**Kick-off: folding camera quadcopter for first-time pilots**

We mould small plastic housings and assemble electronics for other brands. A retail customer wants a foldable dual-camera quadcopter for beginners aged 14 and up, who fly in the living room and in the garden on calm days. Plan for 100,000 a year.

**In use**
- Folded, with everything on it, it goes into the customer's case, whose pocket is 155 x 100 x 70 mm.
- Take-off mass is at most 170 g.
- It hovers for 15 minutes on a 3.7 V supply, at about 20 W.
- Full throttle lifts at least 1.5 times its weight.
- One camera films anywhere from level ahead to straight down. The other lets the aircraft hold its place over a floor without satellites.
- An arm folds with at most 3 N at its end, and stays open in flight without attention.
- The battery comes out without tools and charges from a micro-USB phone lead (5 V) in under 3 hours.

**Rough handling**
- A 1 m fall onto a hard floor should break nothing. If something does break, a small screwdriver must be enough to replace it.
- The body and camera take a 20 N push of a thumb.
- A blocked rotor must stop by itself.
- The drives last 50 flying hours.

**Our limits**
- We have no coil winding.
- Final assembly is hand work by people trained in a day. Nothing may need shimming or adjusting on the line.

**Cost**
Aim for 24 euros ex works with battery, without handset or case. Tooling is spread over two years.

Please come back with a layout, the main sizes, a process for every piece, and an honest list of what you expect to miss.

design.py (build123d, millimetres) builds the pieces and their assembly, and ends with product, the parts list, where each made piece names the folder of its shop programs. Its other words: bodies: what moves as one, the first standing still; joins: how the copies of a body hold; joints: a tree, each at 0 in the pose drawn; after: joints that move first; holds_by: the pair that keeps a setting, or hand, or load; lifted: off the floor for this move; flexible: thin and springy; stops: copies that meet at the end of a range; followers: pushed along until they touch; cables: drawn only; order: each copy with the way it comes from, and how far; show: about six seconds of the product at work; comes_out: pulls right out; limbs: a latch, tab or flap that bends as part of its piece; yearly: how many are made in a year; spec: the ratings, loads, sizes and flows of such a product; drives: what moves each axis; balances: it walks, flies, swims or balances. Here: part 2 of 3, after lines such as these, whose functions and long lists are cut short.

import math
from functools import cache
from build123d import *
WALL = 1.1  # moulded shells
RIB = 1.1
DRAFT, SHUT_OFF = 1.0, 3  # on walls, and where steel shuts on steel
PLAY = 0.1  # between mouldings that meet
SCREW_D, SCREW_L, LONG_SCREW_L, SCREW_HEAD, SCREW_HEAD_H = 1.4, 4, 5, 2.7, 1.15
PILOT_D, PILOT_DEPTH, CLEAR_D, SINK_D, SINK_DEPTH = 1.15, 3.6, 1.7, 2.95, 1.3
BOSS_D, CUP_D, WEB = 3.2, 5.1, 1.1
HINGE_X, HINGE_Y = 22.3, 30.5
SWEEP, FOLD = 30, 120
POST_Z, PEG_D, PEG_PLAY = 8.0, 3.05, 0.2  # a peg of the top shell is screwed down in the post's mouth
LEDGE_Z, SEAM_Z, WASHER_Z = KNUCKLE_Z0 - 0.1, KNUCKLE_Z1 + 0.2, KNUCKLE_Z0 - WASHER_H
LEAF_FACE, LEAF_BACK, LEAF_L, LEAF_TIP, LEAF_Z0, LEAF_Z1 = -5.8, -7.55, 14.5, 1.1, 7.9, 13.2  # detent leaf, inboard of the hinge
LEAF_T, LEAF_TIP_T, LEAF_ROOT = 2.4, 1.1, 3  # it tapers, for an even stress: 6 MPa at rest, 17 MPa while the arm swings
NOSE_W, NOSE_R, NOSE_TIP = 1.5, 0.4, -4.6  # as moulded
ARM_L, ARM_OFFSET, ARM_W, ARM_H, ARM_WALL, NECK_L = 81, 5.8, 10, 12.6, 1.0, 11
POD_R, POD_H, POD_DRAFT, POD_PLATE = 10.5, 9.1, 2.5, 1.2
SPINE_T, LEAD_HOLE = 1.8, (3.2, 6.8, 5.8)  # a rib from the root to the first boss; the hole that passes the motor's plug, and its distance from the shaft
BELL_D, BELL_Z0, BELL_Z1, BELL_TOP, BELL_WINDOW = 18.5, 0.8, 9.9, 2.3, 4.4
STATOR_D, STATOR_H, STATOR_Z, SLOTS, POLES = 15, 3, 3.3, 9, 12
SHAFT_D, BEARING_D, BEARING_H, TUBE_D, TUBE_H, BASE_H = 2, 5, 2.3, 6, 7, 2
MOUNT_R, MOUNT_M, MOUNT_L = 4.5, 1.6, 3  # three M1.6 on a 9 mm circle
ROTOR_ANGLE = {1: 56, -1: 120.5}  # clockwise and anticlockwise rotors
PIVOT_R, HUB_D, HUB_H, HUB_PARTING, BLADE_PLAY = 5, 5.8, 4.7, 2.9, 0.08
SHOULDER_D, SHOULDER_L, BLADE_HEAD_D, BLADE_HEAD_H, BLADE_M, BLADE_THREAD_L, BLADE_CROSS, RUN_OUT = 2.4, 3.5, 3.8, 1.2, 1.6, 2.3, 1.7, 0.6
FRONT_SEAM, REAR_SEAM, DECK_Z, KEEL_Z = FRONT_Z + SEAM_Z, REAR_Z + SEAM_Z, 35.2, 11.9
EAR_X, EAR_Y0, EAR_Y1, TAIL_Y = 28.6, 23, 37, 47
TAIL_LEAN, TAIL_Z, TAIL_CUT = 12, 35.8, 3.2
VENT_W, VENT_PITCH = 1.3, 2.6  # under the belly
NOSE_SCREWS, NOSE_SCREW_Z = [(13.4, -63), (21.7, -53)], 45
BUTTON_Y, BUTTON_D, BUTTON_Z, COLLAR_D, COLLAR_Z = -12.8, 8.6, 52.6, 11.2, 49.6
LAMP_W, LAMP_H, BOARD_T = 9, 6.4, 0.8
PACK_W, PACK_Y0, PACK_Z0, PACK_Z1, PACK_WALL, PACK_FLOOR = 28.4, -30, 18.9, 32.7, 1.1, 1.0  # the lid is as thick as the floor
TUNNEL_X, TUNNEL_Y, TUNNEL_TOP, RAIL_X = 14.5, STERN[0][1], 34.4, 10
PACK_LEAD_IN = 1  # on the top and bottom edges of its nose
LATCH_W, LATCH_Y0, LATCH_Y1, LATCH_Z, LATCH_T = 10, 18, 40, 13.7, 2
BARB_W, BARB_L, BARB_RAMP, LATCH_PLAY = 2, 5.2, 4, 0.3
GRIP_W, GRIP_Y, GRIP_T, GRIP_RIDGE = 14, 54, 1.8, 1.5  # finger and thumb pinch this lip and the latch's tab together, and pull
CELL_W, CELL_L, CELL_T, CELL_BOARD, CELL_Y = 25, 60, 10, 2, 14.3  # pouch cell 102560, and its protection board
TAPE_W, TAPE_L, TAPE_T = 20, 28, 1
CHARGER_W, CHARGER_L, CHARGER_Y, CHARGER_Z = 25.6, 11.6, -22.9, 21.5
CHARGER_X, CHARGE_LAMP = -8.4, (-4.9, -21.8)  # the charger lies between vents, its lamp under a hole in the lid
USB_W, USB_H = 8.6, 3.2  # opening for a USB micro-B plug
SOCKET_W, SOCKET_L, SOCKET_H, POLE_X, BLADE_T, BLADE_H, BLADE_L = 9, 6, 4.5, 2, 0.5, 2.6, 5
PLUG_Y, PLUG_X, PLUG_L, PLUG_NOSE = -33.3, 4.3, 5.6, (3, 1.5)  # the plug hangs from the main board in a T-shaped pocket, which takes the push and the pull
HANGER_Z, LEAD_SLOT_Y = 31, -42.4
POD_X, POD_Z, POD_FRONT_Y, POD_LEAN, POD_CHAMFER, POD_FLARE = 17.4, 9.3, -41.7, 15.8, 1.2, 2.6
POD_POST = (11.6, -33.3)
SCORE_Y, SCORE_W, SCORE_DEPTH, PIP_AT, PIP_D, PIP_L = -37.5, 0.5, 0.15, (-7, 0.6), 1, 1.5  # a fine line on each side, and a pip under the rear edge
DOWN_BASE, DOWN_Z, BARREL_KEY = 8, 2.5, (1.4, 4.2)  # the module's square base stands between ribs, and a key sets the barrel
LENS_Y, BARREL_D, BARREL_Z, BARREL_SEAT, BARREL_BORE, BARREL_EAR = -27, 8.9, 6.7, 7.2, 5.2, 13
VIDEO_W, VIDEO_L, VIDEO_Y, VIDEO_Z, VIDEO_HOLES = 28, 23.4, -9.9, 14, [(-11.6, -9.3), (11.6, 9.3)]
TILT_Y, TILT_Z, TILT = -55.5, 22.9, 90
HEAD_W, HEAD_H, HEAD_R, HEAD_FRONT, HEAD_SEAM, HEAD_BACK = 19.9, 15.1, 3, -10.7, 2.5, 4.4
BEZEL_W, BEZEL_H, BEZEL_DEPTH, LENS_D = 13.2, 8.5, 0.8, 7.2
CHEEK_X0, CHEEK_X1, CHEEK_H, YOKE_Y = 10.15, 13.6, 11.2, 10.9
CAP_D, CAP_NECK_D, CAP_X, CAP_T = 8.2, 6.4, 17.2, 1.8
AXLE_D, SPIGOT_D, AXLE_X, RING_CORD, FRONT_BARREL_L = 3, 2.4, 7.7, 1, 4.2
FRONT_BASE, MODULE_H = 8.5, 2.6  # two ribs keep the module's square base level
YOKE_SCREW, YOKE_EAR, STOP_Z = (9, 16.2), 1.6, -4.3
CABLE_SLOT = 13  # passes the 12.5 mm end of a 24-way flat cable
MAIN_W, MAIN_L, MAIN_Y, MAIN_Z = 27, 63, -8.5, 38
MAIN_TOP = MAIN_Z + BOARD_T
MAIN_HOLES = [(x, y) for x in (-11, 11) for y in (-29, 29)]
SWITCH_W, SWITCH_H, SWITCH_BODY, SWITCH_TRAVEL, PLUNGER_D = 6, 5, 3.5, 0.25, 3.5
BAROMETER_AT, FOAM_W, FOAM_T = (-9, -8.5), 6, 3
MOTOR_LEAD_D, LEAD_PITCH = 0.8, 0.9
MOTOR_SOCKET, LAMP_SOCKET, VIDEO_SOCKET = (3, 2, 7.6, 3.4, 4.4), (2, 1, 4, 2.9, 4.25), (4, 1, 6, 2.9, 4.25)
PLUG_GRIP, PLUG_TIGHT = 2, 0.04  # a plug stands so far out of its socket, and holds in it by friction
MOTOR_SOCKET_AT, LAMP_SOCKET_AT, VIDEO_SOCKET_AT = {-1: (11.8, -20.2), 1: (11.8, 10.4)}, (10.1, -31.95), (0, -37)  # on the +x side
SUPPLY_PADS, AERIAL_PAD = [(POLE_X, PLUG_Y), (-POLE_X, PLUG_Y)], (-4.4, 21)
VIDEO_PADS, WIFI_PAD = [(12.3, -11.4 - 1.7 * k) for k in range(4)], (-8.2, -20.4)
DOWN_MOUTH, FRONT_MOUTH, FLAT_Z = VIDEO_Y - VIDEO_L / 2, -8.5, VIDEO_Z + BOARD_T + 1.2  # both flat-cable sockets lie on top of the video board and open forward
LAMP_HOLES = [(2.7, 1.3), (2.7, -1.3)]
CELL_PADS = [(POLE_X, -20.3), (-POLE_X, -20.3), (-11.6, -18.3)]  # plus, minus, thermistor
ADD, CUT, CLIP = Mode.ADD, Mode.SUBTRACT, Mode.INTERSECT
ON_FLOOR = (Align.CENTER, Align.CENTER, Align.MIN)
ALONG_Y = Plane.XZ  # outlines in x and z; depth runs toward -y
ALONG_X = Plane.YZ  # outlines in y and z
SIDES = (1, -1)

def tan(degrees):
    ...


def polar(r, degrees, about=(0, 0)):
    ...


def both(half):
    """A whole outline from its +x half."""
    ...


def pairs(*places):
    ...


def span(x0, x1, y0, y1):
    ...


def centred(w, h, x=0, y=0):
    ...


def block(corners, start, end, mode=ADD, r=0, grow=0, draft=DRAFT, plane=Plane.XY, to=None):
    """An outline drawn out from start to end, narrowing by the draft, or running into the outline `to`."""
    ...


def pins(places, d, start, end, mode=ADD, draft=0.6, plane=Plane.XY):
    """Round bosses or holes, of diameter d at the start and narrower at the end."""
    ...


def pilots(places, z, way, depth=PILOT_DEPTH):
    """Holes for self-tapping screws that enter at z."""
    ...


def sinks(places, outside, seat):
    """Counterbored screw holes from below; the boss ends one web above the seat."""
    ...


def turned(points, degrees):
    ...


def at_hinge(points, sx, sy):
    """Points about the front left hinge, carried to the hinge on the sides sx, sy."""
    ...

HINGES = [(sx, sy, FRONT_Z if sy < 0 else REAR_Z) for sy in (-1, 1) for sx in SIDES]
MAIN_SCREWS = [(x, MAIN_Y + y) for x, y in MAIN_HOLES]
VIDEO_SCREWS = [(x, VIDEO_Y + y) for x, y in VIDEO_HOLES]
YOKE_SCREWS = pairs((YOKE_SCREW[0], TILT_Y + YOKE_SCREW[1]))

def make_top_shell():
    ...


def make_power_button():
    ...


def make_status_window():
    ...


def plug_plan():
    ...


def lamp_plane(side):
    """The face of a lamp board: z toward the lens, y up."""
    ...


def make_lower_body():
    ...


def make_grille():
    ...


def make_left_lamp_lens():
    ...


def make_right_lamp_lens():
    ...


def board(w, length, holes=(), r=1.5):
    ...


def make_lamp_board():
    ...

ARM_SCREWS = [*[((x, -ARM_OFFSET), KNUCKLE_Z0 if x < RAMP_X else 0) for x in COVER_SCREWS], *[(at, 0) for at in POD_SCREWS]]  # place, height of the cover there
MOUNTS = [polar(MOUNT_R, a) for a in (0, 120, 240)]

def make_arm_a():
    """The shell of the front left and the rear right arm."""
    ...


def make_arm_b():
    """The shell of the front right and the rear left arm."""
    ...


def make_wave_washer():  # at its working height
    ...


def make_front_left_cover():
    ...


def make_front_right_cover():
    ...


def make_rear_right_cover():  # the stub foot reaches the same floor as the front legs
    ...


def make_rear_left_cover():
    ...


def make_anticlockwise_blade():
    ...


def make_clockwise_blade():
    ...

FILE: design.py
def make_blade_screw():
    """A shoulder screw; the shoulder's end lies on z = 0."""
    with BuildPart() as screw:
        pins([(0, 0)], BLADE_M, 0, -BLADE_THREAD_L, draft=0)
        pins([(0, 0)], SHOULDER_D, 0, SHOULDER_L, draft=0)
        pins([(0, 0)], BLADE_HEAD_D, SHOULDER_L, SHOULDER_L + BLADE_HEAD_H, draft=0)
        chamfer(screw.edges().group_by(Axis.Z)[-1], 0.25)
        for turn in (0, 90):  # cross recess
            block(turned(centred(BLADE_CROSS, 0.4), turn), SHOULDER_L + BLADE_HEAD_H, SHOULDER_L + BLADE_HEAD_H - 0.9, CUT, draft=0)
    return screw.part


def make_motor_base():
    with BuildPart() as base:
        with BuildSketch():
            Circle(TUBE_D / 2 + 0.7)
            with PolarLocations(MOUNT_R / 2, 3):
                SlotCenterToCenter(MOUNT_R, 3.6)
        extrude(amount=BASE_H)
        pins([(0, 0)], TUBE_D, 0, TUBE_H, draft=0)
        pins([(0, 0)], BEARING_D - 1, 0, TUBE_H, CUT, 0)
        pins([(0, 0)], BEARING_D, 0, BEARING_H, CUT, 0)
        pins([(0, 0)], BEARING_D, TUBE_H, TUBE_H - BEARING_H, CUT, 0)
        pins(MOUNTS, MOUNT_M, 0, BASE_H, CUT, 0)
    return base.part


@cache
def make_motor_stator():
    with BuildPart() as stator:
        with BuildSketch(Plane.XY.offset(STATOR_Z)):
            Circle(STATOR_D / 2)
            Circle(STATOR_D / 2 - 0.6, mode=CUT)
            with PolarLocations(STATOR_D / 2, SLOTS, 180 / SLOTS):
                Rectangle(2, 1.1, mode=CUT)
            with PolarLocations(STATOR_D / 3, SLOTS):
                Rectangle(4.4, 1.2)
            Circle(TUBE_D / 2 + 0.8)
            Circle(TUBE_D / 2, mode=CUT)
        extrude(amount=STATOR_H)
    return stator.part


def make_motor_windings():
    with BuildPart() as coils:
        for k in range(SLOTS):
            tooth = Plane((0, 0, STATOR_Z + STATOR_H / 2), x_dir=polar(1, 360 / SLOTS * k + 90), z_dir=polar(1, 360 / SLOTS * k))
            block(centred(2.5, STATOR_H + 1.6), 3.9, 6.6, r=1, plane=tooth, to=centred(3.6, STATOR_H + 2))
        with Locations((0, 0, STATOR_Z - 0.4)):  # the wire from coil to coil
            Cylinder(4.6, 0.4)
            Cylinder(4.1, 0.4, mode=CUT)
        add(make_motor_stator(), mode=CUT)
    return coils.part


def make_motor_bearing():  # 2 x 5 x 2.3
    with BuildPart() as bearing:
        pins([(0, 0)], BEARING_D, 0, BEARING_H, draft=0)
        for z in (0, BEARING_H):
            with BuildSketch(Plane.XY.offset(z)):
                Circle(2.1)
                Circle(1.45, mode=CUT)
            extrude(amount=0.15, both=True, mode=CUT)
        pins([(0, 0)], SHAFT_D, 0, BEARING_H, CUT, 0)
    return bearing.part


def make_motor_bell():
    with BuildPart() as bell:
        pins([(0, 0)], BELL_D, BELL_Z0, BELL_Z1, draft=0)
        chamfer(bell.edges().group_by(Axis.Z)[-1], 0.3)
        pins([(0, 0)], BELL_D - 1.2, BELL_Z0, BELL_Z1 - BELL_TOP, CUT, 0)
        pins([(0, 0)], SHAFT_D + 0.8, TUBE_H, BELL_Z1, draft=0)
        pins([polar(5.8, a) for a in (60, 120, 240, 300)], BELL_WINDOW, BELL_Z0, BELL_Z1, CUT, 0)
        pins([(0, 0)], SHAFT_D, 0, BELL_Z1, CUT, 0)
        pins(pairs((PIVOT_R, 0)), BLADE_M, 0, BELL_Z1, CUT, 0)
        pins(pairs((PIVOT_R, 0)), BLADE_M + 0.2, BELL_Z1, BELL_Z1 - RUN_OUT, CUT, 0)  # clears the run-out of the screw's thread
    return bell.part


def make_motor_magnets():
    with BuildPart() as magnets:
        with BuildSketch(Plane.XY.offset(STATOR_Z - 0.5)):
            Circle(BELL_D / 2 - 0.6)
            Circle(STATOR_D / 2 + 0.2, mode=CUT)
            with PolarLocations(STATOR_D / 2, POLES):
                Rectangle(1.8, 0.6, mode=CUT)
        extrude(amount=STATOR_H + 1)
    return magnets.part


def make_motor_shaft():  # with its retaining clip
    with BuildPart() as shaft:
        pins([(0, 0)], SHAFT_D, -1.1, BELL_Z1, draft=0)
        with BuildSketch(Plane.XY.offset(-0.05)):
            Circle(2)
            with Locations((1.9, 0)):
                Rectangle(1.6, 1.3, mode=CUT)
        extrude(amount=-0.4)
    return shaft.part


# ---------------------------------------------------------------- belly pod and cameras

POD_TOP, POD_END = DECK_Z, TUNNEL_Y - 0.3


def pod_front(z):
    return POD_FRONT_Y - (z - POD_Z) * tan(POD_LEAN)


@cache
def belly(inset=0):
    """The belly pod; with an inset, the room in it."""
    def plan(z):
        x, y = POD_X - (POD_TOP - z) * tan(1.5), pod_front(z)
        return both([(x - POD_CHAMFER, y), (x, y + POD_CHAMFER), (x, POD_END - (POD_TOP - z) * tan(DRAFT))])

    with BuildPart() as pod:
        block(plan(POD_Z + inset), POD_Z + inset, POD_TOP + 2 * inset, grow=-inset, to=plan(POD_TOP + 2 * inset))
        chamfer([e for e in pod.edges().group_by(Axis.Z)[0] if e.center().Y > POD_FRONT_Y + 4], POD_CHAMFER - 0.45 * inset - 0.1)
    return pod.part


TONGUE_Z = KEEL_Z + WALL + 0.5


def pod_opening(mode, end=POD_END + 1):
    """The rear wall is cut down for the battery."""
    x = POD_X - WALL - 0.1
    block([(-x + 1.2, TONGUE_Z + WALL), (x - 1.2, TONGUE_Z + WALL), (x + 0.05, POD_TOP + 2), (-x - 0.05, POD_TOP + 2)], -end, 2, mode, draft=0, plane=ALONG_Y)


def yoke_window():
    return centred(2 * CHEEK_X1 + 0.5, CHEEK_H + 0.5, 0, TILT_Z)


def make_belly_pod():
    floor, ear_z = POD_Z + WALL / 2, TILT_Z - CHEEK_H / 2
    with BuildPart() as pod:
        add(belly())
        add(belly(WALL), mode=CUT)
        pod_opening(CUT)
        y = pod_front(POD_TOP)
        block([(y - POD_FLARE, POD_TOP), (y - POD_FLARE, POD_TOP - 0.6), (y, POD_TOP - 1.3, 2), (pod_front(POD_TOP - 4.5) + 0.3, POD_TOP - 4.5), (y + 0.6, POD_TOP)], -POD_X + 1.6, POD_X - 1.6, draft=0, plane=ALONG_X)
        pins([PIP_AT], PIP_D, POD_Z, POD_Z - PIP_L, draft=3)
        for side in SIDES:
            x = POD_X - (POD_TOP - TILT_Z) * tan(1.5)
            block([(side * (x + d), TILT_Z + h) for d, h in ((-SCORE_DEPTH, 0), (SCORE_DEPTH, SCORE_W), (SCORE_DEPTH, -SCORE_W))], -SCORE_Y, 50, CUT, draft=0, plane=ALONG_Y)
        block(span(-8, 8, POD_END - 1, TUNNEL_Y + 2.2), TONGUE_Z, TONGUE_Z + WALL, draft=0)  # hooks over the tunnel's floor
        block(yoke_window(), 41.5, 52, CUT, draft=0, plane=ALONG_Y)
        # posts and bosses
        pins(pairs(POD_POST), CUP_D + 0.55, floor, HANGER_Z, draft=0.6)
        sinks(pairs(POD_POST), POD_Z, HANGER_Z - WEB)
        pins(YOKE_SCREWS, BOSS_D + 0.2, floor, ear_z)
        pilots(YOKE_SCREWS, ear_z, -1, 5.5)
        pins(VIDEO_SCREWS, BOSS_D + 0.1, floor, VIDEO_Z)
        pilots(VIDEO_SCREWS, VIDEO_Z, -1)
        pins([(-x, y) for x, y in VIDEO_SCREWS], 1.8, floor, VIDEO_Z)
        for side in SIDES:  # ribs beside the downward camera's base
            rib = span(side * (DOWN_BASE / 2 + 0.02), side * (DOWN_BASE / 2 + 0.2 + RIB), LENS_Y - 3.5, LENS_Y + 3.5)
            block(rib, floor, VIDEO_Z - 0.6, draft=0.5)
            block(rib, VIDEO_Z - 0.6, VIDEO_Z - 0.3, grow=-0.04, draft=45)
        block(span(-POD_POST[0] - 2.7, -POD_POST[0] - 1.5, POD_FRONT_Y + 0.6, POD_POST[1]), floor, VIDEO_Z + 1, draft=0.5)  # with the wall, a channel for the aerial
        pins([(0, LENS_Y)], BARREL_SEAT + 0.1, POD_Z, POD_Z + 2, CUT, 0)
        block(centred(BARREL_KEY[0] + PLAY, BARREL_KEY[1] + PLAY, 0, LENS_Y + (BARREL_KEY[1] + PLAY) / 2), POD_Z, POD_Z + 2, CUT, draft=0)
        for k in range(-3, 4):  # vents
            block(centred(VENT_W, 20, VENT_PITCH * k, -11), POD_Z, POD_Z + 2, CUT, r=0.6, draft=0)
        for x, y in pairs((12.5, -26), (12.5, -12.5), (12.5, -6.5)):
            block(centred(1.2, 4, x, y), POD_Z, POD_Z + 2, CUT, r=0.5, draft=0)
    return pod.part


def make_lens_barrel():
    """Stands on the underside of the pod, z = 0."""
    with BuildPart() as barrel:
        pins([(0, 0)], BARREL_D, 0, BARREL_Z - POD_Z, draft=2)
        chamfer(barrel.edges().group_by(Axis.Z)[0], 0.4)
        block(centred(BARREL_EAR, 2.6), 0, -1.1, r=1.2, draft=0)
        pins([(0, 0)], BARREL_SEAT, 0, DOWN_Z, draft=0)
        chamfer(barrel.edges().group_by(Axis.Z)[-1], 0.3)
        block(centred(*BARREL_KEY, 0, BARREL_KEY[1] / 2), 0, WALL, draft=3)
        pins([(0, 0)], BARREL_BORE, DOWN_Z, BARREL_Z - POD_Z, CUT, 0)
    return barrel.part


def camera_module(barrel_d, barrel_l, base):
    """A sensor on its flat cable, with holder and lens; it looks along -z from the holder's face."""
    with BuildPart() as module:
        block(centred(base, base), 0, MODULE_H, r=0.4, draft=0)
        pins([(0, 0)], barrel_d, 0, -barrel_l, draft=0)
        pins([(0, 0)], barrel_d - 1.4, -barrel_l, -barrel_l + 0.7, CUT, 55)
        with Locations((0, 0, -barrel_l + 2.1)):
            Sphere(1.9)
    return module.part


def make_front_camera():
    return camera_module(LENS_D, FRONT_BARREL_L, FRONT_BASE)


def make_down_camera():
    return camera_module(BARREL_BORE - 0.1, 4.6, DOWN_BASE)


HEAD_FLOOR = HEAD_FRONT + BEZEL_DEPTH + WALL
MODULE_Y = HEAD_FRONT + BEZEL_DEPTH - 0.3 + FRONT_BARREL_L


def make_camera_housing():
    with BuildPart() as housing:
        block(centred(HEAD_W, HEAD_H), -HEAD_SEAM, -HEAD_FRONT, r=HEAD_R, plane=ALONG_Y)
        chamfer(housing.edges().group_by(Axis.Y)[0], 0.7)
        block(centred(HEAD_W, HEAD_H), -HEAD_SEAM, -HEAD_FLOOR, CUT, r=HEAD_R, grow=-WALL, plane=ALONG_Y)
        block(centred(BEZEL_W, BEZEL_H), -HEAD_FRONT, -HEAD_FRONT - BEZEL_DEPTH, CUT, r=1.6, draft=20, plane=ALONG_Y)
        for side in SIDES:  # pads for the trunnions, and ribs beside the module's base
            block(span(side * (AXLE_X - 0.2), side * (HEAD_W / 2 - 0.5), -2.9, 2.9), -HEAD_FLOOR, -HEAD_SEAM, plane=ALONG_Y, draft=0.6)
            rib = span(side * (FRONT_BASE / 2 + 0.01), side * (FRONT_BASE / 2 + 0.1 + RIB), -3.9, 3.9)
            block(rib, -HEAD_FLOOR, -MODULE_Y - 1.8, plane=ALONG_Y, draft=0.5)
            block(rib, -MODULE_Y - 1.8, -MODULE_Y - 2.1, plane=ALONG_Y, grow=-0.05, draft=45)
        pins([(0, 0)], LENS_D + 2.2, -HEAD_FLOOR, -MODULE_Y, plane=ALONG_Y)  # the module's seat
        pins([(0, 0)], LENS_D + 0.15, -HEAD_FRONT, 0, CUT, 0, ALONG_Y)
        pins([(0, 0)], SPIGOT_D + 0.15, -HEAD_W, HEAD_W, CUT, 0, ALONG_X)
    return housing.part


def make_camera_lid():
    with BuildPart() as lid:
        block(centred(HEAD_W, HEAD_H), -HEAD_SEAM, -HEAD_BACK, r=HEAD_R, plane=ALONG_Y)
        fillet(lid.edges().group_by(Axis.Y)[-1], 1.7)
        block(centred(HEAD_W - 5, HEAD_H - 4.6), -HEAD_SEAM, -HEAD_BACK + WALL, CUT, r=1, plane=ALONG_Y)
        for side in SIDES:  # locating lips and stop lugs
            block(span(-6, 6, side * (HEAD_H / 2 - 2.3), side * (HEAD_H / 2 - WALL - PLAY)), -HEAD_SEAM, -HEAD_SEAM + 1.4, plane=ALONG_Y)
            block(span(side * 3.8, side * 7.8, STOP_Z, STOP_Z + 2.6), -HEAD_BACK + 0.6, -8.5, plane=ALONG_Y, to=span(side * 3.9, side * 7.7, STOP_Z + 0.05, STOP_Z + 1.3))
        block(centred(CABLE_SLOT, 1.2), 0, -6, CUT, r=0.5, draft=0, plane=ALONG_Y)
    return lid.part


def make_camera_yoke():
    half = CHEEK_H / 2
    with BuildPart() as nose:
        block([(YOKE_Y, -half), (YOKE_Y, half), (-half + 0.2, half - 0.25, half - 0.35), (-half + 0.2, -half + 0.25, half - 0.35)], -20, 20, draft=0, plane=ALONG_X)
    with BuildPart() as yoke:
        for side in SIDES:
            block(span(side * CHEEK_X0, side * CHEEK_X1, -half - 2, half + 2), -YOKE_Y, half + 1, plane=ALONG_Y, draft=0.6)
        add(nose.part, mode=CLIP)
        block(span(-CHEEK_X1, CHEEK_X1, -half, half), -YOKE_Y, -YOKE_Y - 1.2, plane=ALONG_Y, draft=0)
        block(span(-CHEEK_X0 - 1, CHEEK_X0 + 1, -half + 0.1, STOP_Z), -YOKE_Y, -HEAD_H / 2, plane=ALONG_Y, draft=0.6)  # stops the head level and straight down
        x, y = YOKE_SCREW
        for side in SIDES:  # screw ears and their gussets
            block(span(side * (x - 2.5), side * (x + 3.2), -half - 0.05, -half + YOKE_EAR + 0.05), -YOKE_Y - 1, -y - 2.2, plane=ALONG_Y, draft=0.5)
            block(span(side * (x + 1.8), side * (x + 3.1), -half + 1, half - 1), -YOKE_Y - 1, -y - 2.2, plane=ALONG_Y, to=span(side * (x + 1.9), side * (x + 3), -half + 1, -half + 2.2))
        pins(pairs(YOKE_SCREW), CLEAR_D, -half - 1, 0, CUT, 0)
        block(centred(CABLE_SLOT, 3, 0, -0.5), 0, -20, CUT, r=0.8, draft=0, plane=ALONG_Y)
        pins([(0, 0)], AXLE_D + 0.25, -20, 20, CUT, 0, ALONG_X)
        for side in SIDES:  # seats of the friction rings
            pins([(0, 0)], AXLE_D + 1.66 * RING_CORD, side * CHEEK_X1, side * (CHEEK_X1 - 1.5), CUT, 0, ALONG_X)
    return yoke.part


def make_trunnion():
    """Along z, which is the distance from the middle of the head."""
    with BuildPart() as pin:
        pins([(0, 0)], CAP_D, CAP_X - CAP_T, CAP_X, draft=0)
        chamfer(pin.edges().group_by(Axis.Z)[-1], 0.4)
        pins([(0, 0)], CAP_NECK_D, CHEEK_X1 + PLAY, CAP_X - CAP_T, draft=0)
        pins([(0, 0)], AXLE_D, HEAD_W / 2 - 0.03, CHEEK_X1 + PLAY, draft=0)  # its shoulder stops on the housing
        pins([(0, 0)], SPIGOT_D, AXLE_X, HEAD_W / 2, draft=0)
        chamfer(pin.edges().group_by(Axis.Z)[0], 0.3)
    return pin.part


def make_friction_ring():
    with BuildPart() as ring:
        Torus((AXLE_D + RING_CORD) / 2, RING_CORD / 2)
    return ring.part


def make_video_board():
    return board(VIDEO_W, VIDEO_L, VIDEO_HOLES)


# ---------------------------------------------------------------- battery

PACK_SEAM = PACK_Z1 - PACK_FLOOR
SOCKET_Y, SOCKET_Z = PACK_Y0 + 0.2, CHARGER_Z + BOARD_T
POLE_Z = SOCKET_Z + SOCKET_H / 2


def pack_end(z):
    return TAIL_Y - 0.2 - (PACK_Z1 - z) * tan(6)


def pack_plan(z):
    lean = (PACK_SEAM - z) * tan(0.6)
    return span(lean - PACK_W / 2, PACK_W / 2 - lean, PACK_Y0 + lean, pack_end(z))


def pack_notches(mode, reach=0):
    """Open from above: for the power socket in the front wall and the USB socket in the side."""
    block(span(-SOCKET_W / 2 - PLAY, SOCKET_W / 2 + PLAY, PACK_Y0 - 1 - reach, PACK_Y0 + 2), SOCKET_Z - PLAY, PACK_Z1, mode, draft=-SHUT_OFF)
    block(span(PACK_W / 2 - 2, PACK_W / 2 + 1 + reach, CHARGER_Y - USB_W / 2, CHARGER_Y + USB_W / 2), SOCKET_Z - 0.4, PACK_Z1, mode, draft=-SHUT_OFF)


def pack_vents(start, end):
    for x in (CHARGER_X - 2.2, CHARGER_X + 0.5):
        block(centred(1.4, 7, x, CHARGER_Y), start, end, CUT, r=0.65, draft=0)


def pack_lead_in(z, way, deep):
    block([(PACK_Y0 - PACK_LEAD_IN, z + 2 * way * deep), (PACK_Y0 + 2 * PACK_LEAD_IN, z - way * deep), (PACK_Y0 - PACK_LEAD_IN, z - way * deep)], -PACK_W, PACK_W, CUT, draft=0, plane=ALONG_X)


def latch_gap(mode, end=GRIP_Y + 1):
    """The room over the latch, open toward the tail."""
    block(span(-LATCH_W / 2 - 0.6, LATCH_W / 2 + 0.6, LATCH_Z + LATCH_T, PACK_Z0 - 0.25), -LATCH_Y0 - LATCH_T, -end, mode, draft=-0.5, plane=ALONG_Y)


def over_grip(y0, y1, lean=0, low=PACK_Z0):
    """The rear wall stands upright over the lip."""
    flare = (PACK_SEAM - low) * tan(SHUT_OFF)
    block(span(-GRIP_W / 2, GRIP_W / 2, y0, y1), low, PACK_SEAM, to=span(-GRIP_W / 2 - flare, GRIP_W / 2 + flare, y0, y1 - lean))


def make_battery_tray():
    floor, end = PACK_Z0 + PACK_FLOOR, pack_end(PACK_SEAM)
    with BuildPart() as tray:
        block(pack_plan(PACK_SEAM), PACK_SEAM, PACK_Z0, r=1.5, to=pack_plan(PACK_Z0))
        over_grip(TAIL_Y - TAIL_CUT, end + 0.25, 0.2)
        block(pack_plan(PACK_SEAM), PACK_SEAM, floor, CUT, r=2.2, grow=-PACK_WALL, to=pack_plan(floor))
        corner = PACK_Y0 + PACK_WALL  # the wall keeps its thickness behind the lead-in
        block([(corner, floor - 0.1), (corner + PACK_LEAD_IN, floor - 0.1), (corner, floor + PACK_LEAD_IN)], 2 - PACK_W / 2, PACK_W / 2 - 2, draft=0, plane=ALONG_X)
        pack_notches(CUT)
        pack_lead_in(PACK_Z0, 1, PACK_LEAD_IN)
        pack_vents(PACK_Z0, floor)
        low = KEEL_Z + WALL + 0.7  # the apron shuts the tunnel on both sides of the latch
        for side in SIDES:
            x0, x1 = LATCH_W / 2 + 1.2, PACK_W / 2 - 1.6
            block(span(side * x0, side * x1, TAIL_Y - TAIL_CUT + PLAY, pack_end(PACK_Z0)), PACK_Z0, low, to=span(side * (x0 + 0.1), side * (x1 - 0.1), TAIL_Y - TAIL_CUT + 0.2, TAIL_Y - 2))
        top = PACK_Z0 + GRIP_T
        lip = [(end, PACK_Z0), (GRIP_Y, PACK_Z0), (GRIP_Y, top + GRIP_RIDGE, 0.6), (GRIP_Y - GRIP_RIDGE, top + GRIP_RIDGE, 0.4), (GRIP_Y - GRIP_RIDGE - 0.2, top), (end, top)]
        block(lip, -GRIP_W / 2, GRIP_W / 2, draft=0, plane=ALONG_X)
        tab = [(GRIP_Y - 4, LATCH_Z), (GRIP_Y - GRIP_RIDGE - 0.2, LATCH_Z - 0.3), (GRIP_Y - GRIP_RIDGE, LATCH_Z - GRIP_RIDGE, 0.4), (GRIP_Y - 0.06, LATCH_Z - GRIP_RIDGE, 0.6), (GRIP_Y, LATCH_Z + LATCH_T)]
        latch = [(LATCH_Y0, PACK_Z0), (LATCH_Y0 + 0.15, LATCH_Z), *tab, (GRIP_Y - 2, PACK_Z0)]
        block(latch, -LATCH_W / 2, LATCH_W / 2, draft=0, plane=ALONG_X)
        latch_gap(CUT)
        barb = [(LATCH_Y1 - BARB_L, LATCH_Z), (LATCH_Y1 - BARB_L + BARB_RAMP, KEEL_Z), (LATCH_Y1 - 0.03, KEEL_Z), (LATCH_Y1, LATCH_Z)]
        for side in SIDES:
            block(barb, side * (LATCH_W / 2 - BARB_W - 0.5), side * (LATCH_W / 2 - 0.5), draft=0, plane=ALONG_X)
        for x, y in pairs((CHARGER_W / 2 - 0.3, CHARGER_Y)):  # ledges for the charge board
            block(centred(1.8, CHARGER_L - 5, x, y), floor, CHARGER_Z, draft=0)
        block(centred(PACK_W - 1.2, RIB, 0, CHARGER_Y + CHARGER_L / 2 + 0.65), floor, SOCKET_Z, draft=0)  # takes the push of plugging in
    return tray.part


def make_battery_lid():
    with BuildPart() as lid:
        block(pack_plan(PACK_SEAM), PACK_SEAM, PACK_Z1, r=1.5)
        pack_lead_in(PACK_Z1, -1, 0.75 * PACK_LEAD_IN)
        block(pack_plan(PACK_SEAM), PACK_SEAM, PACK_SEAM - 0.8, r=2.6, grow=-PACK_WALL - PLAY, draft=0)
        block(pack_plan(PACK_SEAM), PACK_SEAM, PACK_SEAM - 0.8, CUT, r=2.6, grow=-PACK_WALL - 1, draft=0)
        block(span(-SOCKET_W / 2 - 0.35, SOCKET_W / 2 + 0.35, PACK_Y0 + 0.05, PACK_Y0 + 1.25), PACK_SEAM, SOCKET_Z + SOCKET_H + 0.05)  # tongues shut the notches
        block(span(PACK_W / 2 - 1.25, PACK_W / 2 - 0.05, CHARGER_Y - USB_W / 2 - 0.2, CHARGER_Y + USB_W / 2 + 0.2), PACK_SEAM, SOCKET_Z + USB_H)
        pack_vents(PACK_SEAM, PACK_Z1)
        pins([CHARGE_LAMP], 2, PACK_SEAM, PACK_Z1, CUT, 0)
    return lid.part


def make_cell():
    with BuildPart() as cell:
        block(centred(CELL_W, CELL_T), -CELL_L / 2, CELL_L / 2, r=2, draft=0, plane=ALONG_Y)
        block(centred(CELL_W - 3, CELL_T - 4, 0, 0.6), 0, CELL_L / 2 + CELL_BOARD, r=1, draft=0, plane=ALONG_Y)  # the protection board, under tape
    return cell.part


def pad(w, length, t):
    with BuildPart() as foam:
        with BuildSketch():
            RectangleRounded(w, length, 1)
        extrude(amount=t)
    return foam.part


def make_cell_tape():
    return pad(TAPE_W, TAPE_L, TAPE_T)


def make_barometer_foam():
    return pad(FOAM_W, FOAM_W, FOAM_T)


def make_charge_board():
    return board(CHARGER_W, CHARGER_L, r=1)


def make_battery_socket():  # without its two solder pins
    """Two sprung contacts in a housing; its mouth lies on y = 0."""
    with BuildPart() as socket:
        block(span(-SOCKET_W / 2, SOCKET_W / 2, 0, SOCKET_L), 0, SOCKET_H, draft=0)
        for x, z in pairs((POLE_X, SOCKET_H / 2)):
            block(centred(BLADE_T, BLADE_H + 0.6, x, z), 0, -BLADE_L, CUT, draft=0, plane=ALONG_Y)
            block(centred(BLADE_T + 1.2, BLADE_H + 1.2, x, z), 0, -0.6, CUT, plane=ALONG_Y, to=centred(BLADE_T, BLADE_H + 0.6, x, z))
    return socket.part


def make_battery_plug():  # without its two solder pins
    """Two blades in a tall housing that hangs from the main board; built in the body's frame."""
    face = PLUG_Y + PLUG_L / 2
    with BuildPart() as plug:
        block(plug_plan(), POLE_Z - 2.5, MAIN_Z, draft=0)
        chamfer(plug.edges().group_by(Axis.Z)[0], 0.5)
        for x, z in pairs((POLE_X, POLE_Z)):
            block(centred(BLADE_T, BLADE_H, x, z), -face, -face - BLADE_L, draft=0, plane=ALONG_Y)
    return plug.part


# ---------------------------------------------------------------- main board and screws

def make_main_board():
    return board(MAIN_W, MAIN_L, MAIN_HOLES)


def make_switch_body():
    with BuildPart() as body:
        block(centred(SWITCH_W, SWITCH_W), 0, SWITCH_BODY, draft=0)
        for x, y in pairs((3.7, 2.25), (3.7, -2.25)):
            block(centred(1.6, 0.7, x, y), 0, 0.3, draft=0)
        pins([(0, 0)], 3.7, SWITCH_BODY, SWITCH_BODY - 0.8 - SWITCH_TRAVEL, CUT, 0)
    return body.part


def make_switch_button():
    with BuildPart() as button:
        pins([(0, 0)], PLUNGER_D, SWITCH_BODY - 0.8, SWITCH_H, draft=0)
    return button.part


def make_barometer():
    with BuildPart() as chip:
        Box(2, 2.5, 0.95, align=ON_FLOOR)
    return chip.part


def make_motor_fuse():
    with BuildPart() as fuse:
        Box(1.6, 3.2, 0.6, align=ON_FLOOR)
    return fuse.part


def poles(size):
    count, pitch, *_ = size
    return [(k - (count - 1) / 2) * pitch for k in range(count)]


def plug_body(size, top, mode, tight=0):
    """A plug's housing with the rib that keys it, from the socket's floor up."""
    _, _, length, width, _ = size
    block(centred(length - 1.2 + tight, width - 1.2 + tight), 1, top, mode, draft=0)
    block(span(-0.4, 0.4, 0, width / 2), 1, top, mode, draft=0)


def wire_socket(size):  # without its pins
    _, _, length, width, height = size
    with BuildPart() as socket:
        block(centred(length, width), 0, height, draft=0)
        plug_body(size, height, CUT)
        block(centred(length - 0.6, width - 0.6), height, height - 0.3, CUT, draft=45)
    return socket.part


def wire_plug(size):
    """Crimped on its leads; it stands in the socket's frame."""
    _, _, length, width, height = size
    with BuildPart() as plug:
        plug_body(size, height + PLUG_GRIP, ADD, PLUG_TIGHT)
        block(centred(length, width - 1.2 + PLUG_TIGHT), height + PLUG_GRIP - 0.8, height + PLUG_GRIP, draft=0)
    return plug.part


def make_motor_socket():
    return wire_socket(MOTOR_SOCKET)


def make_motor_plug():
    return wire_plug(MOTOR_SOCKET)


def make_lamp_socket():
    return wire_socket(LAMP_SOCKET)


def make_lamp_plug():
    return wire_plug(LAMP_SOCKET)


def make_video_socket():
    return wire_socket(VIDEO_SOCKET)


def make_video_plug():
    return wire_plug(VIDEO_SOCKET)


def pan_screw(d, length, head, height, point):
    with BuildPart() as screw:
        pins([(0, 0)], head, 0, height, draft=0)
        fillet(screw.edges().group_by(Axis.Z)[-1], height / 2)
        pins([(0, 0)], d, 0, point - length, draft=0)
        pins([(0, 0)], d, point - length, -length, draft=26)
        for turn in (0, 90):
            with Locations(Location((0, 0, height), (0, 0, turn))):
                Box(head * 0.55, 0.35, height, mode=CUT)
    return screw.part


def make_tapping_screw():
    return pan_screw(SCREW_D, SCREW_L, SCREW_HEAD, SCREW_HEAD_H, 1.1)


def make_long_tapping_screw():
    return pan_screw(SCREW_D, LONG_SCREW_L, SCREW_HEAD, SCREW_HEAD_H, 1.1)


def make_motor_screw():
    return pan_screw(MOUNT_M, MOUNT_L, 3.2, 1.3, 0.3)


# ---------------------------------------------------------------- assembly

ARM_NAMES = ["front left", "front right", "rear left", "rear right"]
HANDS = [-sx * sy for sx, sy, _ in HINGES]  # 1: the rotor turns clockwise, and the arm folds anticlockwise
ARM_PLACES = [Location((sx * HINGE_X, sy * HINGE_Y, z), (0, 0, math.degrees(math.atan2(sy * tan(SWEEP), sx)))) for sx, sy, z in HINGES]
MOTOR_PLACES = [arm * Pos(ARM_L, -hand * ARM_OFFSET, POD_H) for arm, hand in zip(ARM_PLACES, HANDS)]
ROTOR_PLACES = [Location(motor.position, (0, 0, ROTOR_ANGLE[hand])) for motor, hand in zip(MOTOR_PLACES, HANDS)]
BLADE_PLACES = [rotor * Rot(0, 0, turn) * Pos(PIVOT_R, 0, BELL_Z1) for rotor in ROTOR_PLACES for turn in (0, 180)]
LAMP_PLACES = [lamp_plane(side).offset(-BOARD_T).location * Rot(0, 0, 90 - 90 * side) for side in SIDES]
HEAD_PLACE = Pos(0, TILT_Y, TILT_Z)
SWITCH_PLACE = Pos(0, BUTTON_Y, MAIN_TOP)
MOTOR_SOCKETS = [Location((sx * MOTOR_SOCKET_AT[sy][0], MOTOR_SOCKET_AT[sy][1], MAIN_TOP), (0, 0, 90 * sx)) for sx, sy, _ in HINGES]
LAMP_SOCKETS = [Pos(x, y, MAIN_TOP) for x, y in pairs(LAMP_SOCKET_AT)]
VIDEO_PLACE = Pos(*VIDEO_SOCKET_AT, MAIN_TOP)
FUSE_PLACES = [Pos(sx * 7.6, MOTOR_SOCKET_AT[sy][1], MAIN_TOP) for sx, sy, _ in HINGES]  # inboard of each motor's socket
UPWARD = Rot(180, 0, 0)  # a screw that is driven from below

if __name__ == "__main__":
    arm_a, arm_b, cw_blade, ccw_blade = make_arm_a(), make_arm_b(), make_clockwise_blade(), make_anticlockwise_blade()

    base, stator, windings, bearing = make_motor_base(), make_motor_stator(), make_motor_windings(), make_motor_bearing()
    bell, magnets, shaft = make_motor_bell(), make_motor_magnets(), make_motor_shaft()
    screw, long_screw, motor_screw, blade_screw = make_tapping_screw(), make_long_tapping_screw(), make_motor_screw(), make_blade_screw()
    lamp_board, trunnion, ring, washer = make_lamp_board(), make_trunnion(), make_friction_ring(), make_wave_washer()
    motor_socket, motor_plug, lamp_socket, lamp_plug = make_motor_socket(), make_motor_plug(), make_lamp_socket(), make_lamp_plug()
    motor_fuse = make_motor_fuse()
    shell_seats = [(sx * HINGE_X, sy * HINGE_Y, z + POST_Z - WEB) for sx, sy, z in HINGES] + [(x, y, NOSE_SCREW_Z - WEB) for x, y in pairs(*NOSE_SCREWS)]
    assembly = Compound(children=[
        Location() * make_lower_body(),  # Lower body-1
        Location() * make_top_shell(),  # Top shell-1
        Location() * make_status_window(),  # Status window-1
        Location() * make_grille(),  # Nose grille-1
        Location() * make_left_lamp_lens(),  # Left lamp lens-1
        Location() * make_right_lamp_lens(),  # Right lamp lens-1
        *[place * lamp_board for place in LAMP_PLACES],  # Lamp board
        Pos(0, MAIN_Y, MAIN_Z) * make_main_board(),  # Main board-1
        Pos(0, BUTTON_Y, 0) * make_power_button(),  # Power button-1
        SWITCH_PLACE * make_switch_body(),  # Power switch-1
        SWITCH_PLACE * make_switch_button(),  # Power switch button-1
        Pos(*BAROMETER_AT, MAIN_TOP) * make_barometer(),  # Barometer-1
        Pos(*BAROMETER_AT, MAIN_TOP) * make_barometer_foam(),  # Barometer foam-1
        *[place * motor_fuse for place in FUSE_PLACES],  # Motor fuse
        *[place * motor_socket for place in MOTOR_SOCKETS],  # Motor socket
        *[place * motor_plug for place in MOTOR_SOCKETS],  # Motor plug
        *[place * lamp_socket for place in LAMP_SOCKETS],  # Lamp socket
        *[place * lamp_plug for place in LAMP_SOCKETS],  # Lamp plug
        VIDEO_PLACE * make_video_socket(),  # Video socket-1
        VIDEO_PLACE * make_video_plug(),  # Video plug-1
        Location() * make_battery_plug(),  # Battery plug-1
        Location() * make_belly_pod(),  # Belly pod-1
        Pos(0, LENS_Y, POD_Z) * make_lens_barrel(),  # Lens barrel-1
        Pos(0, LENS_Y, POD_Z + DOWN_Z) * make_down_camera(),  # Downward camera-1
        Pos(0, VIDEO_Y, VIDEO_Z) * make_video_board(),  # Video board-1
        HEAD_PLACE * make_camera_yoke(),  # Camera yoke-1
        HEAD_PLACE * make_camera_housing(),  # Camera housing-1
        HEAD_PLACE * make_camera_lid(),  # Camera lid-1
        HEAD_PLACE * Pos(0, MODULE_Y, 0) * Rot(-90, 0, 0) * make_front_camera(),  # Front camera-1
        *[HEAD_PLACE * Rot(0, side * 90, 0) * trunnion for side in SIDES],  # Trunnion
        *[HEAD_PLACE * Pos(side * (CHEEK_X1 - 0.9), 0, 0) * Rot(0, 90, 0) * ring for side in SIDES],  # Friction ring
        Location() * make_battery_tray(),  # Battery tray-1
        Location() * make_battery_lid(),  # Battery lid-1
        Pos(0, 0, PACK_Z0 + PACK_FLOOR) * make_cell_tape(),  # Cell tape-1
        Pos(0, CELL_Y, PACK_Z0 + PACK_FLOOR + TAPE_T + CELL_T / 2) * make_cell(),  # Battery cell-1
        Pos(0, CHARGER_Y, CHARGER_Z) * make_charge_board(),  # Charge board-1
        Pos(0, SOCKET_Y, SOCKET_Z) * make_battery_socket(),  # Battery socket-1
        *[place * Pos(0, 0, WASHER_Z) * washer for place in ARM_PLACES],  # Wave washer
        *[place * arm_a for place, hand in zip(ARM_PLACES, HANDS) if hand > 0],  # Arm A
        *[place * arm_b for place, hand in zip(ARM_PLACES, HANDS) if hand < 0],  # Arm B
        ARM_PLACES[0] * make_front_left_cover(),  # Front left arm cover-1
        ARM_PLACES[1] * make_front_right_cover(),  # Front right arm cover-1
        ARM_PLACES[2] * make_rear_left_cover(),  # Rear left arm cover-1
        ARM_PLACES[3] * make_rear_right_cover(),  # Rear right arm cover-1
        *[place * base for place in MOTOR_PLACES],  # Motor base
        *[place * stator for place in MOTOR_PLACES],  # Motor stator
        *[place * windings for place in MOTOR_PLACES],  # Motor windings
        *[place * Pos(0, 0, z) * bearing for place in MOTOR_PLACES for z in (0, TUBE_H - BEARING_H)],  # Motor bearing
        *[place * bell for place in ROTOR_PLACES],  # Motor bell
        *[place * magnets for place in ROTOR_PLACES],  # Motor magnets
        *[place * shaft for place in ROTOR_PLACES],  # Motor shaft
        *[place * cw_blade for k, place in enumerate(BLADE_PLACES) if HANDS[k // 2] > 0],  # Clockwise propeller blade
        *[place * ccw_blade for k, place in enumerate(BLADE_PLACES) if HANDS[k // 2] < 0],  # Anticlockwise propeller blade
        *[place * blade_screw for place in BLADE_PLACES],  # Blade screw
        *[place * Pos(x, y, -POD_PLATE) * UPWARD * motor_screw for place in MOTOR_PLACES for x, y in MOUNTS],  # Motor screw, nylon patch
        *[place * Pos(x, hand * y, z + SINK_DEPTH) * UPWARD * screw for place, hand in zip(ARM_PLACES, HANDS) for (x, y), z in ARM_SCREWS],  # Arm screw
        *[Pos(*seat) * UPWARD * long_screw for seat in shell_seats],  # Shell screw
        *[Pos(x, y, MAIN_TOP) * screw for x, y in MAIN_SCREWS],  # Main board screw
        *[Pos(x, y, VIDEO_Z + BOARD_T) * screw for x, y in VIDEO_SCREWS],  # Video board screw
        *[Pos(x, y, TILT_Z - CHEEK_H / 2 + YOKE_EAR) * long_screw for x, y in YOKE_SCREWS],  # Yoke screw
        *[Pos(x, y, HANGER_Z - WEB) * UPWARD * screw for x, y in pairs(POD_POST)],  # Pod screw
    ])


# ---------------------------------------------------------------- cables

def lead(d, finish, *stations):
    """A cable through (body, point, direction)."""
    return {"d": d, "finish": finish, "through": [[body, [round(v, 2) for v in point], [round(v, 3) for v in Vector(way).normalized()]] for body, point, way in stations]}


def terminal(place, size, k):
    """Where lead k enters the plug in that socket."""
    return (place * Pos(poles(size)[k], 0, size[-1] + PLUG_GRIP)).position


def motor_lead(n, k):
    """Phase k of motor n: down through the pod, along the arm, round the eye and in a slack loop to its plug."""
    (sx, sy, z), hand, place = HINGES[n], HANDS[n], ARM_PLACES[n]
    across, up = -ARM_OFFSET + (k - 1) * LEAD_PITCH, k * LEAD_PITCH
    in_arm = [((ARM_L - LEAD_HOLE[2], across, POD_H + 2.2), (0, 0, -1)), ((ARM_L - LEAD_HOLE[2], across, POD_H - 0.6), (0, 0, -1)), ((71, -8.7, 5.6 + up), (-1, 0, 0)), ((34, -8.7, 6.2 + up), (-1, 0, 0)),
              ((24, -8.2, 6.7 + up), (-1, 0, 0)), ((13, -8.2, 6.7 + up), (-1, 0.1, 0)), ((7.5, -6.6, 4.75 + up), (-1, 0.28, -0.15)), ((3.5, -5.35, 4.4 + up), (-1, 0.3, 0)),
              ((-1.62, -3.75, 4.4 + up), (-0.92, 0.4, 0)), ((-3.5, -2.03, 4.4 + up), (-0.5, 0.87, 0))]
    stations = [(f"{ARM_NAMES[n]} arm", (place * Pos(x, hand * y, h)).position, (Rot(*place.orientation) * Pos(a, hand * b, c)).position) for (x, y, h), (a, b, c) in in_arm]
    px, py, top = terminal(MOTOR_SOCKETS[n], MOTOR_SOCKET, k if sx * sy < 0 else 2 - k)
    px, low = abs(px), z + 4.4 + up
    over = [((px - 4.9, py, top + 0.1), (0.05, 0, 1)), ((px - 2.4, py, top + 2.4), (1, 0, 0)), ((px, py, top), (0, 0, -1))]
    if sy < 0:
        in_body = [((14.5, -27.2, low + 0.7), (-1, 0.2, 0.15)), ((9, -26.4, 41 + up), (-0.8, 0.6, 0.2)), *over]
    else:
        y = 21.2 + 1.1 * k
        in_body = [((17.9, 26, low + 0.4), (-0.1, -1, 0.2)), ((17.7, y, 21 + up), (-0.02, 0, 1)), ((16.7, y, 35.6), (-0.05, 0, 1)), ((13.5, y, 41.8), (-1, -0.1, 0.4)),
                   ((7.4 - up, 17.5, 41.8), (-0.2, -1, 0)), *over]
    return lead(MOTOR_LEAD_D, ("black pvc", "red pvc", "yellow pvc")[k], *stations, *[("body", (sx * x, y, h), (sx * a, b, c)) for (x, y, h), (a, b, c) in in_body])


def cell_lead(k):
    px, py = CELL_PADS[k]
    return lead((1.4, 1.4, 0.6)[k], ("red silicone", "black silicone", "white pvc")[k], ("battery", (max(px, -7), CELL_Y - CELL_L / 2 - CELL_BOARD, 28.4), (0, -1, 0)), ("battery", (px, py, 24.6), (0, 0, -1)),
                ("battery", (px, py, SOCKET_Z), (0, 0, -1)))


def lamp_lead(n, k):
    side, start, end = SIDES[n], (LAMP_PLACES[n] * Pos(*LAMP_HOLES[k], 0)).position, terminal(LAMP_SOCKETS[n], LAMP_SOCKET, k)
    return lead(0.6, ("red pvc", "white pvc")[k], ("body", start, -lamp_plane(side).z_dir), ("body", (side * (15.5 - k), -53, start.Z), (-0.25 * side, 1, 0)),
                ("body", end + (0, -6, 1.6), (0, 1, 0.2)), ("body", end + (0, -2, 2), (0, 1, 0)), ("body", end, (0, 0, -1)))


def video_lead(k):
    (px, py), end, x, z = VIDEO_PADS[k], terminal(VIDEO_PLACE, VIDEO_SOCKET, k), 7.1 + 0.7 * (k // 2), VIDEO_Z + 3.2 + 0.7 * (k % 2)
    return lead(0.6, ("red pvc", "black pvc", "yellow pvc", "white pvc")[k], ("body", (px, py, VIDEO_Z + BOARD_T), (0, 0, 1)), ("body", (px - 2.4, py - 1, z), (-1, -0.6, 0)),
                ("body", (x, -25, z), (0, -1, 0)), ("body", (x - 1.5, -33, z + 0.4), (-0.5, -1, 0.1)), ("body", (end.X + 1, -40.2, 23), (-0.1, -0.3, 1)), ("body", (end.X, LEAD_SLOT_Y, DECK_Z), (0, 0, 1)),
                ("body", (end.X, LEAD_SLOT_Y, end.Z), (0, 0, 1)), ("body", (end.X, (LEAD_SLOT_Y + end.Y) / 2, end.Z + 2.7), (0, 1, 0)), ("body", end, (0, 0, -1)))


def flat_cable(*stations):
    """A camera's flat cable in the middle plane, through (body, (y, z), direction). Its fingers face up, as the socket's contacts ask."""
    return lead(0.2, "amber plastic", *[(body, (0, *point), (0, *way)) for body, point, way in stations])


# Rails: VBAT, 3.7 V from the cell through the blade socket to the blade plug J1 on the main board; 5.5 A in hover, 13 A at full throttle, held to 15 A in a burst.
#        +3V3 of the main board (U2, 80 mA): processor, inertial sensor, barometer and radio, which all work down to 1.9 V, and the blue lamps.
#        VSYS, behind Q26: the headlights from J7 and J8, and the video board by four leads from J2 (0.45 A; 0.65 A from a sagging cell).
#        VBOOST on the video board, 4 V from a boost converter that works down to 2 V in; from it +3V3 for the Wi-Fi processor, and +2V8 and +1V5 for the cameras.
#        5 V from the micro-USB socket to the switching charger in the pack: 1 A into the cell for two hours, at a loss of 0.3 W.
# Motors: each has a sensorless controller with six MOSFETs on the main board behind a 4 A fuse, and three 26 AWG leads through its arm to a keyed plug (J3 to J6).
#         Winding 0.17, leads and plug 0.06, bridge 0.02, fuse 0.015 ohm; the four share 0.04 ohm of cell and blade plug. In hover 8,200 rpm, 3.1 mN m and 1.9 A in the winding.
#         Full throttle is held to 11,000 rpm at 3.1 A (thrust 1.8 times the weight), and gives 10,700 rpm on 3.5 V (1.7 times); one motor takes 4.6 A while it speeds up, 3.8 A rms a lead.
# Cameras: a flat cable and a port each on the video board, so that optical flow runs while the front camera films. The power switch turns Q26 on, and the processor holds it.
# Stopping: the power switch resets all four controllers through diodes, without the processor; they start again only from zero throttle. They also stop when the pulses end,
#           or when a jammed rotor gives no back EMF. The cell's protection board cuts off a short or a flat cell.
#           The processor stops all four if the aircraft leans more than 20 degrees before it has flown for a second.
MODULE_TOP = POD_Z + DOWN_Z + MODULE_H
CABLES = [
    *[motor_lead(n, k) for n in range(4) for k in range(3)],
    *[cell_lead(k) for k in range(3)],
    *[lamp_lead(n, k) for n in range(2) for k in range(2)],
    *[video_lead(k) for k in range(4)],
    # the front camera's cable has a loop for the tilt, and passes over the other's socket
    flat_cable(("camera head", (TILT_Y + MODULE_Y + MODULE_H, TILT_Z), (1, 0)), ("camera head", (TILT_Y + HEAD_BACK, TILT_Z), (1, 0)), ("body", (TILT_Y + 7.6, TILT_Z + 5.2), (1, 0)),
               ("body", (TILT_Y + YOKE_Y + 0.6, TILT_Z - 0.5), (1, -0.2)), ("body", (-38.5, VIDEO_Z - 1.5), (1, 0)), ("body", (-32, FLAT_Z + 0.7), (1, 0.1)), ("body", (DOWN_MOUTH, FLAT_Z + 1.3), (1, 0)),
               ("body", (DOWN_MOUTH + 6, FLAT_Z + 1.3), (1, 0)), ("body", (FRONT_MOUTH, FLAT_Z), (1, 0))),
    # the downward camera's cable leaves forward, and is folded back over the module once the board is in
    flat_cable(("body", (LENS_Y - DOWN_BASE / 2, MODULE_TOP - 0.1), (-1, 0)), ("body", (LENS_Y - DOWN_BASE / 2 - 2, (MODULE_TOP + FLAT_Z) / 2), (0, 1)), ("body", (LENS_Y - DOWN_BASE / 2, FLAT_Z), (1, 0)),
               ("body", (DOWN_MOUTH, FLAT_Z), (1, 0))),
    # quarter-wave aerials of the radio and of the Wi-Fi link; the second leads away from its board, along the channel at the pod's wall
    lead(0.6, "white pvc", ("body", (*AERIAL_PAD, MAIN_TOP), (0, 0, 1)), ("body", (AERIAL_PAD[0], 25, 42.5), (0, 1, 0)), ("body", (-3, 38, 42.5), (0.3, 1, 0)), ("body", (6, 41.5, 42), (1, 0, 0))),
    lead(0.6, "white pvc", ("body", (*WIFI_PAD, VIDEO_Z), (0, 0, -1)), ("body", (WIFI_PAD[0] - 0.8, WIFI_PAD[1] - 2.2, 11.8), (-0.5, -1, 0)), ("body", (-15.05, -31, 12), (-0.05, -1, 0)),
         ("body", (-15.05, -38, 12.4), (0, -1, 0.2)), ("body", (-15.05, -41.2, 19.5), (0, -0.25, 1))),
]

# ---------------------------------------------------------------- product

SILVER, BLACK, GREY = "#c6c7c9 plastic", "#232325 plastic", "#4b4b4e plastic"
MOTOR = "brushless outrunner motor 1503, 4800 KV, 0.17 ohm, 3.7 V 4.6 A, sensorless, shaft 2"
SWITCH = "tactile switch 6 x 6 x 5, surface mount, 3.5 N"
CONNECTORS = {"Motor": (MOTOR_SOCKET, 4, 4), "Lamp": (LAMP_SOCKET, 1, 2), "Video": (VIDEO_SOCKET, 1, 1)}  # size, amperes, count
SCREW_LENGTHS = {"Arm": SCREW_L, "Main board": SCREW_L, "Video board": SCREW_L, "Pod": SCREW_L, "Shell": LONG_SCREW_L, "Yoke": LONG_SCREW_L}
BLADE_SCREW, MOTOR_SCREW = "Blade screw", "Motor screw, nylon patch"  # the motor screws are bought, and the blade screws made, with a patch that locks the thread; it is not drawn


def made(name, material, finish, **more):
    return {name: {"folder": name.lower().replace(" ", "_"), "material": material, "finish": finish, **more}}


def copies(name, count, n=0):
    """The nth set of so many copies."""
    return [f"{name}-{n * count + k + 1}" for k in range(count)]


def tapped(x, y, z0, z1):
    return {"male": False, "d": 1.6, "pitch": 0.35, "from": [x, y, z0], "to": [x, y, z1]}


ARMS = ["Arm A-1", "Arm B-1", "Arm B-2", "Arm A-2"]
COVERS = [f"{name.capitalize()} arm cover-1" for name in ARM_NAMES]
BLADES = [copies("Clockwise propeller blade" if hand > 0 else "Anticlockwise propeller blade", 2, n // 2) for n, hand in enumerate(HANDS)]
STATORS = [[f"Motor base-{n + 1}", f"Motor stator-{n + 1}", f"Motor windings-{n + 1}", *copies("Motor bearing", 2, n)] for n in range(4)]
ROTORS = [[f"Motor bell-{n + 1}", f"Motor magnets-{n + 1}", f"Motor shaft-{n + 1}"] for n in range(4)]
UP, DOWN, AHEAD, ASTERN = [0, 0, 1], [0, 0, -1], [0, -1, 0], [0, 1, 0]


def plugs(name):
    return copies(f"{name} plug", CONNECTORS[name][2])


def sockets(name):
    return copies(f"{name} socket", CONNECTORS[name][2])


def put(what, way, travel):
    return {"put": what if isinstance(what, list) else [what], "from": list(way), "travel": travel}


def stowed(n):
    """The angles at which the two blades of rotor n lie back along their arm."""
    toward = ARM_PLACES[n].orientation.Z + 180 - ROTOR_ANGLE[HANDS[n]]
    return {f"{ARM_NAMES[n]} blade {k + 1}": round((toward - 180 * k + 180) % 360 - 180 + 5 * HANDS[n]) for k in range(2)}


def folded(*arms):
    return {f"{ARM_NAMES[n]} fold": FOLD for n in arms}


def detent(n):
    sx, sy, z = HINGES[n]
    (x0, y0), (x1, y1) = at_hinge([(LEAF_BACK - 0.3, LEAF_L - 0.5), (NOSE_TIP + 0.1, -LEAF_TIP - 0.5)], sx, sy)
    return {"name": f"{ARM_NAMES[n]} detent", "of": "Lower body-1", "box": [[min(x0, x1), min(y0, y1), z + LEAF_Z0 - 0.5], [max(x0, x1), max(y0, y1), z + LEAF_Z1 + 0.3]],
            "at": [sx * (HINGE_X + LEAF_BACK + LEAF_T / 2), y0, z + LEAF_Z0], "axis": [0, 0, sx * sy], "range": [0, 4.2]}


product = {
    "name": "Folding dual-camera quadcopter toy drone",
    "yearly": 100000,
    "pieces": {
        **made("Lower body", "ABS", SILVER), **made("Top shell", "ABS", SILVER), **made("Belly pod", "ABS", SILVER), **made("Nose grille", "ABS", SILVER), **made("Power button", "ABS", SILVER),
        **made("Status window", "PC", "#1f74f0 plastic"), **made("Left lamp lens", "PC", "clear"), **made("Right lamp lens", "PC", "clear"),
        **made("Arm A", "ABS", SILVER), **made("Arm B", "ABS", SILVER),
        **made("Front left arm cover", "ABS", SILVER), **made("Front right arm cover", "ABS", SILVER), **made("Rear left arm cover", "ABS", SILVER), **made("Rear right arm cover", "ABS", SILVER),
        **made("Clockwise propeller blade", "PA6", GREY), **made("Anticlockwise propeller blade", "PA6", GREY),
        **made(BLADE_SCREW, "bolt steel 23MnB4", "blackened steel", threads=[{"male": True, "d": BLADE_M, "pitch": 0.35, "from": [0, 0, 0], "to": [0, 0, -BLADE_THREAD_L]}]),
        **made("Camera housing", "ABS", BLACK), **made("Camera lid", "ABS", BLACK), **made("Camera yoke", "ABS", BLACK), **made("Trunnion", "ABS", BLACK), **made("Lens barrel", "ABS", BLACK),
        **made("Battery tray", "ABS", SILVER), **made("Battery lid", "ABS", SILVER), **made("Cell tape", "foam", "white foam"), **made("Barometer foam", "foam", "black foam"),
        **made("Main board", "FR4", "green"), **made("Video board", "FR4", "green"), **made("Charge board", "FR4", "green"), **made("Lamp board", "FR4", "white"),
        "Motor base": {"bought": MOTOR, "material": "aluminium 6061-T6", "finish": "black anodised", "grams": 0.4, "threads": [tapped(x, y, 0, BASE_H) for x, y in MOUNTS]},
        "Motor stator": {"bought": MOTOR, "material": "electrical steel", "finish": "dark grey steel", "grams": 1.5},
        "Motor windings": {"bought": MOTOR, "material": "copper", "finish": "copper", "grams": 1.1},
        "Motor bearing": {"bought": MOTOR, "material": "bearing steel", "finish": "steel", "grams": 0.2},
        "Motor bell": {"bought": MOTOR, "material": "aluminium and steel", "finish": "chrome", "grams": 2.3, "threads": [tapped(x, y, BELL_Z1 - RUN_OUT, BELL_Z1 - BELL_TOP) for x, y in pairs((PIVOT_R, 0))]},
        "Motor magnets": {"bought": MOTOR, "material": "neodymium", "finish": "nickel", "grams": 1.2},
        "Motor shaft": {"bought": MOTOR, "material": "hardened steel", "finish": "steel", "grams": 0.3},
        "Battery cell": {"bought": "lithium polymer pouch cell 102560, 3.7 V, 1.8 Ah, 15 C, with protection board and thermistor", "material": "foil pouch, lithium polymer", "finish": "silver foil", "grams": 30},
        "Battery socket": {"bought": "battery blade socket, 2 poles, 4 mm pitch, 15 A, for a board", "material": "PA6 and brass", "finish": "black plastic", "grams": 0.5},
        "Battery plug": {"bought": "battery blade plug, 2 poles, 4 mm pitch, 15 A, 16 mm high, for a board", "material": "PA6 and brass", "finish": "black plastic", "grams": 1.1},
        **{f"{name} {half}": {"bought": f"wire-to-board {half}, {size[0]} poles, {size[1]} mm pitch, {amps} A, top entry, keyed", "material": "PA6 and brass", "finish": "#efe9d8 plastic", "grams": round(0.025 * size[0] * size[1], 2)}
           for name, (size, amps, _) in CONNECTORS.items() for half in ("socket", "plug")},
        "Front camera": {"bought": "camera module 720p, CMOS sensor OV3660 with JPEG encoder, lens and 24-way flat cable 75 long, 2.8 V 0.2 W", "material": "plastic and glass", "finish": "#17151d plastic", "grams": 0.6},
        "Downward camera": {"bought": "optical-flow camera module VGA, CMOS sensor with SPI output, lens and 10-way flat cable 18 long, 2.8 V 0.07 W", "material": "plastic and glass", "finish": "#17151d plastic", "grams": 0.4},
        "Power switch": {"bought": SWITCH, "material": "PA6", "finish": "black plastic", "grams": 0.25},
        "Power switch button": {"bought": SWITCH, "material": "acetal", "finish": "grey plastic", "grams": 0.03},
        "Barometer": {"bought": "barometric pressure sensor BMP280, LGA-8", "material": "stainless steel", "finish": "steel", "grams": 0.01},
        "Motor fuse": {"bought": "chip fuse 1206, 4 A, fast, opens within 0.2 s at 12 A, 0.015 ohm", "material": "FR4", "finish": "white", "grams": 0.01},
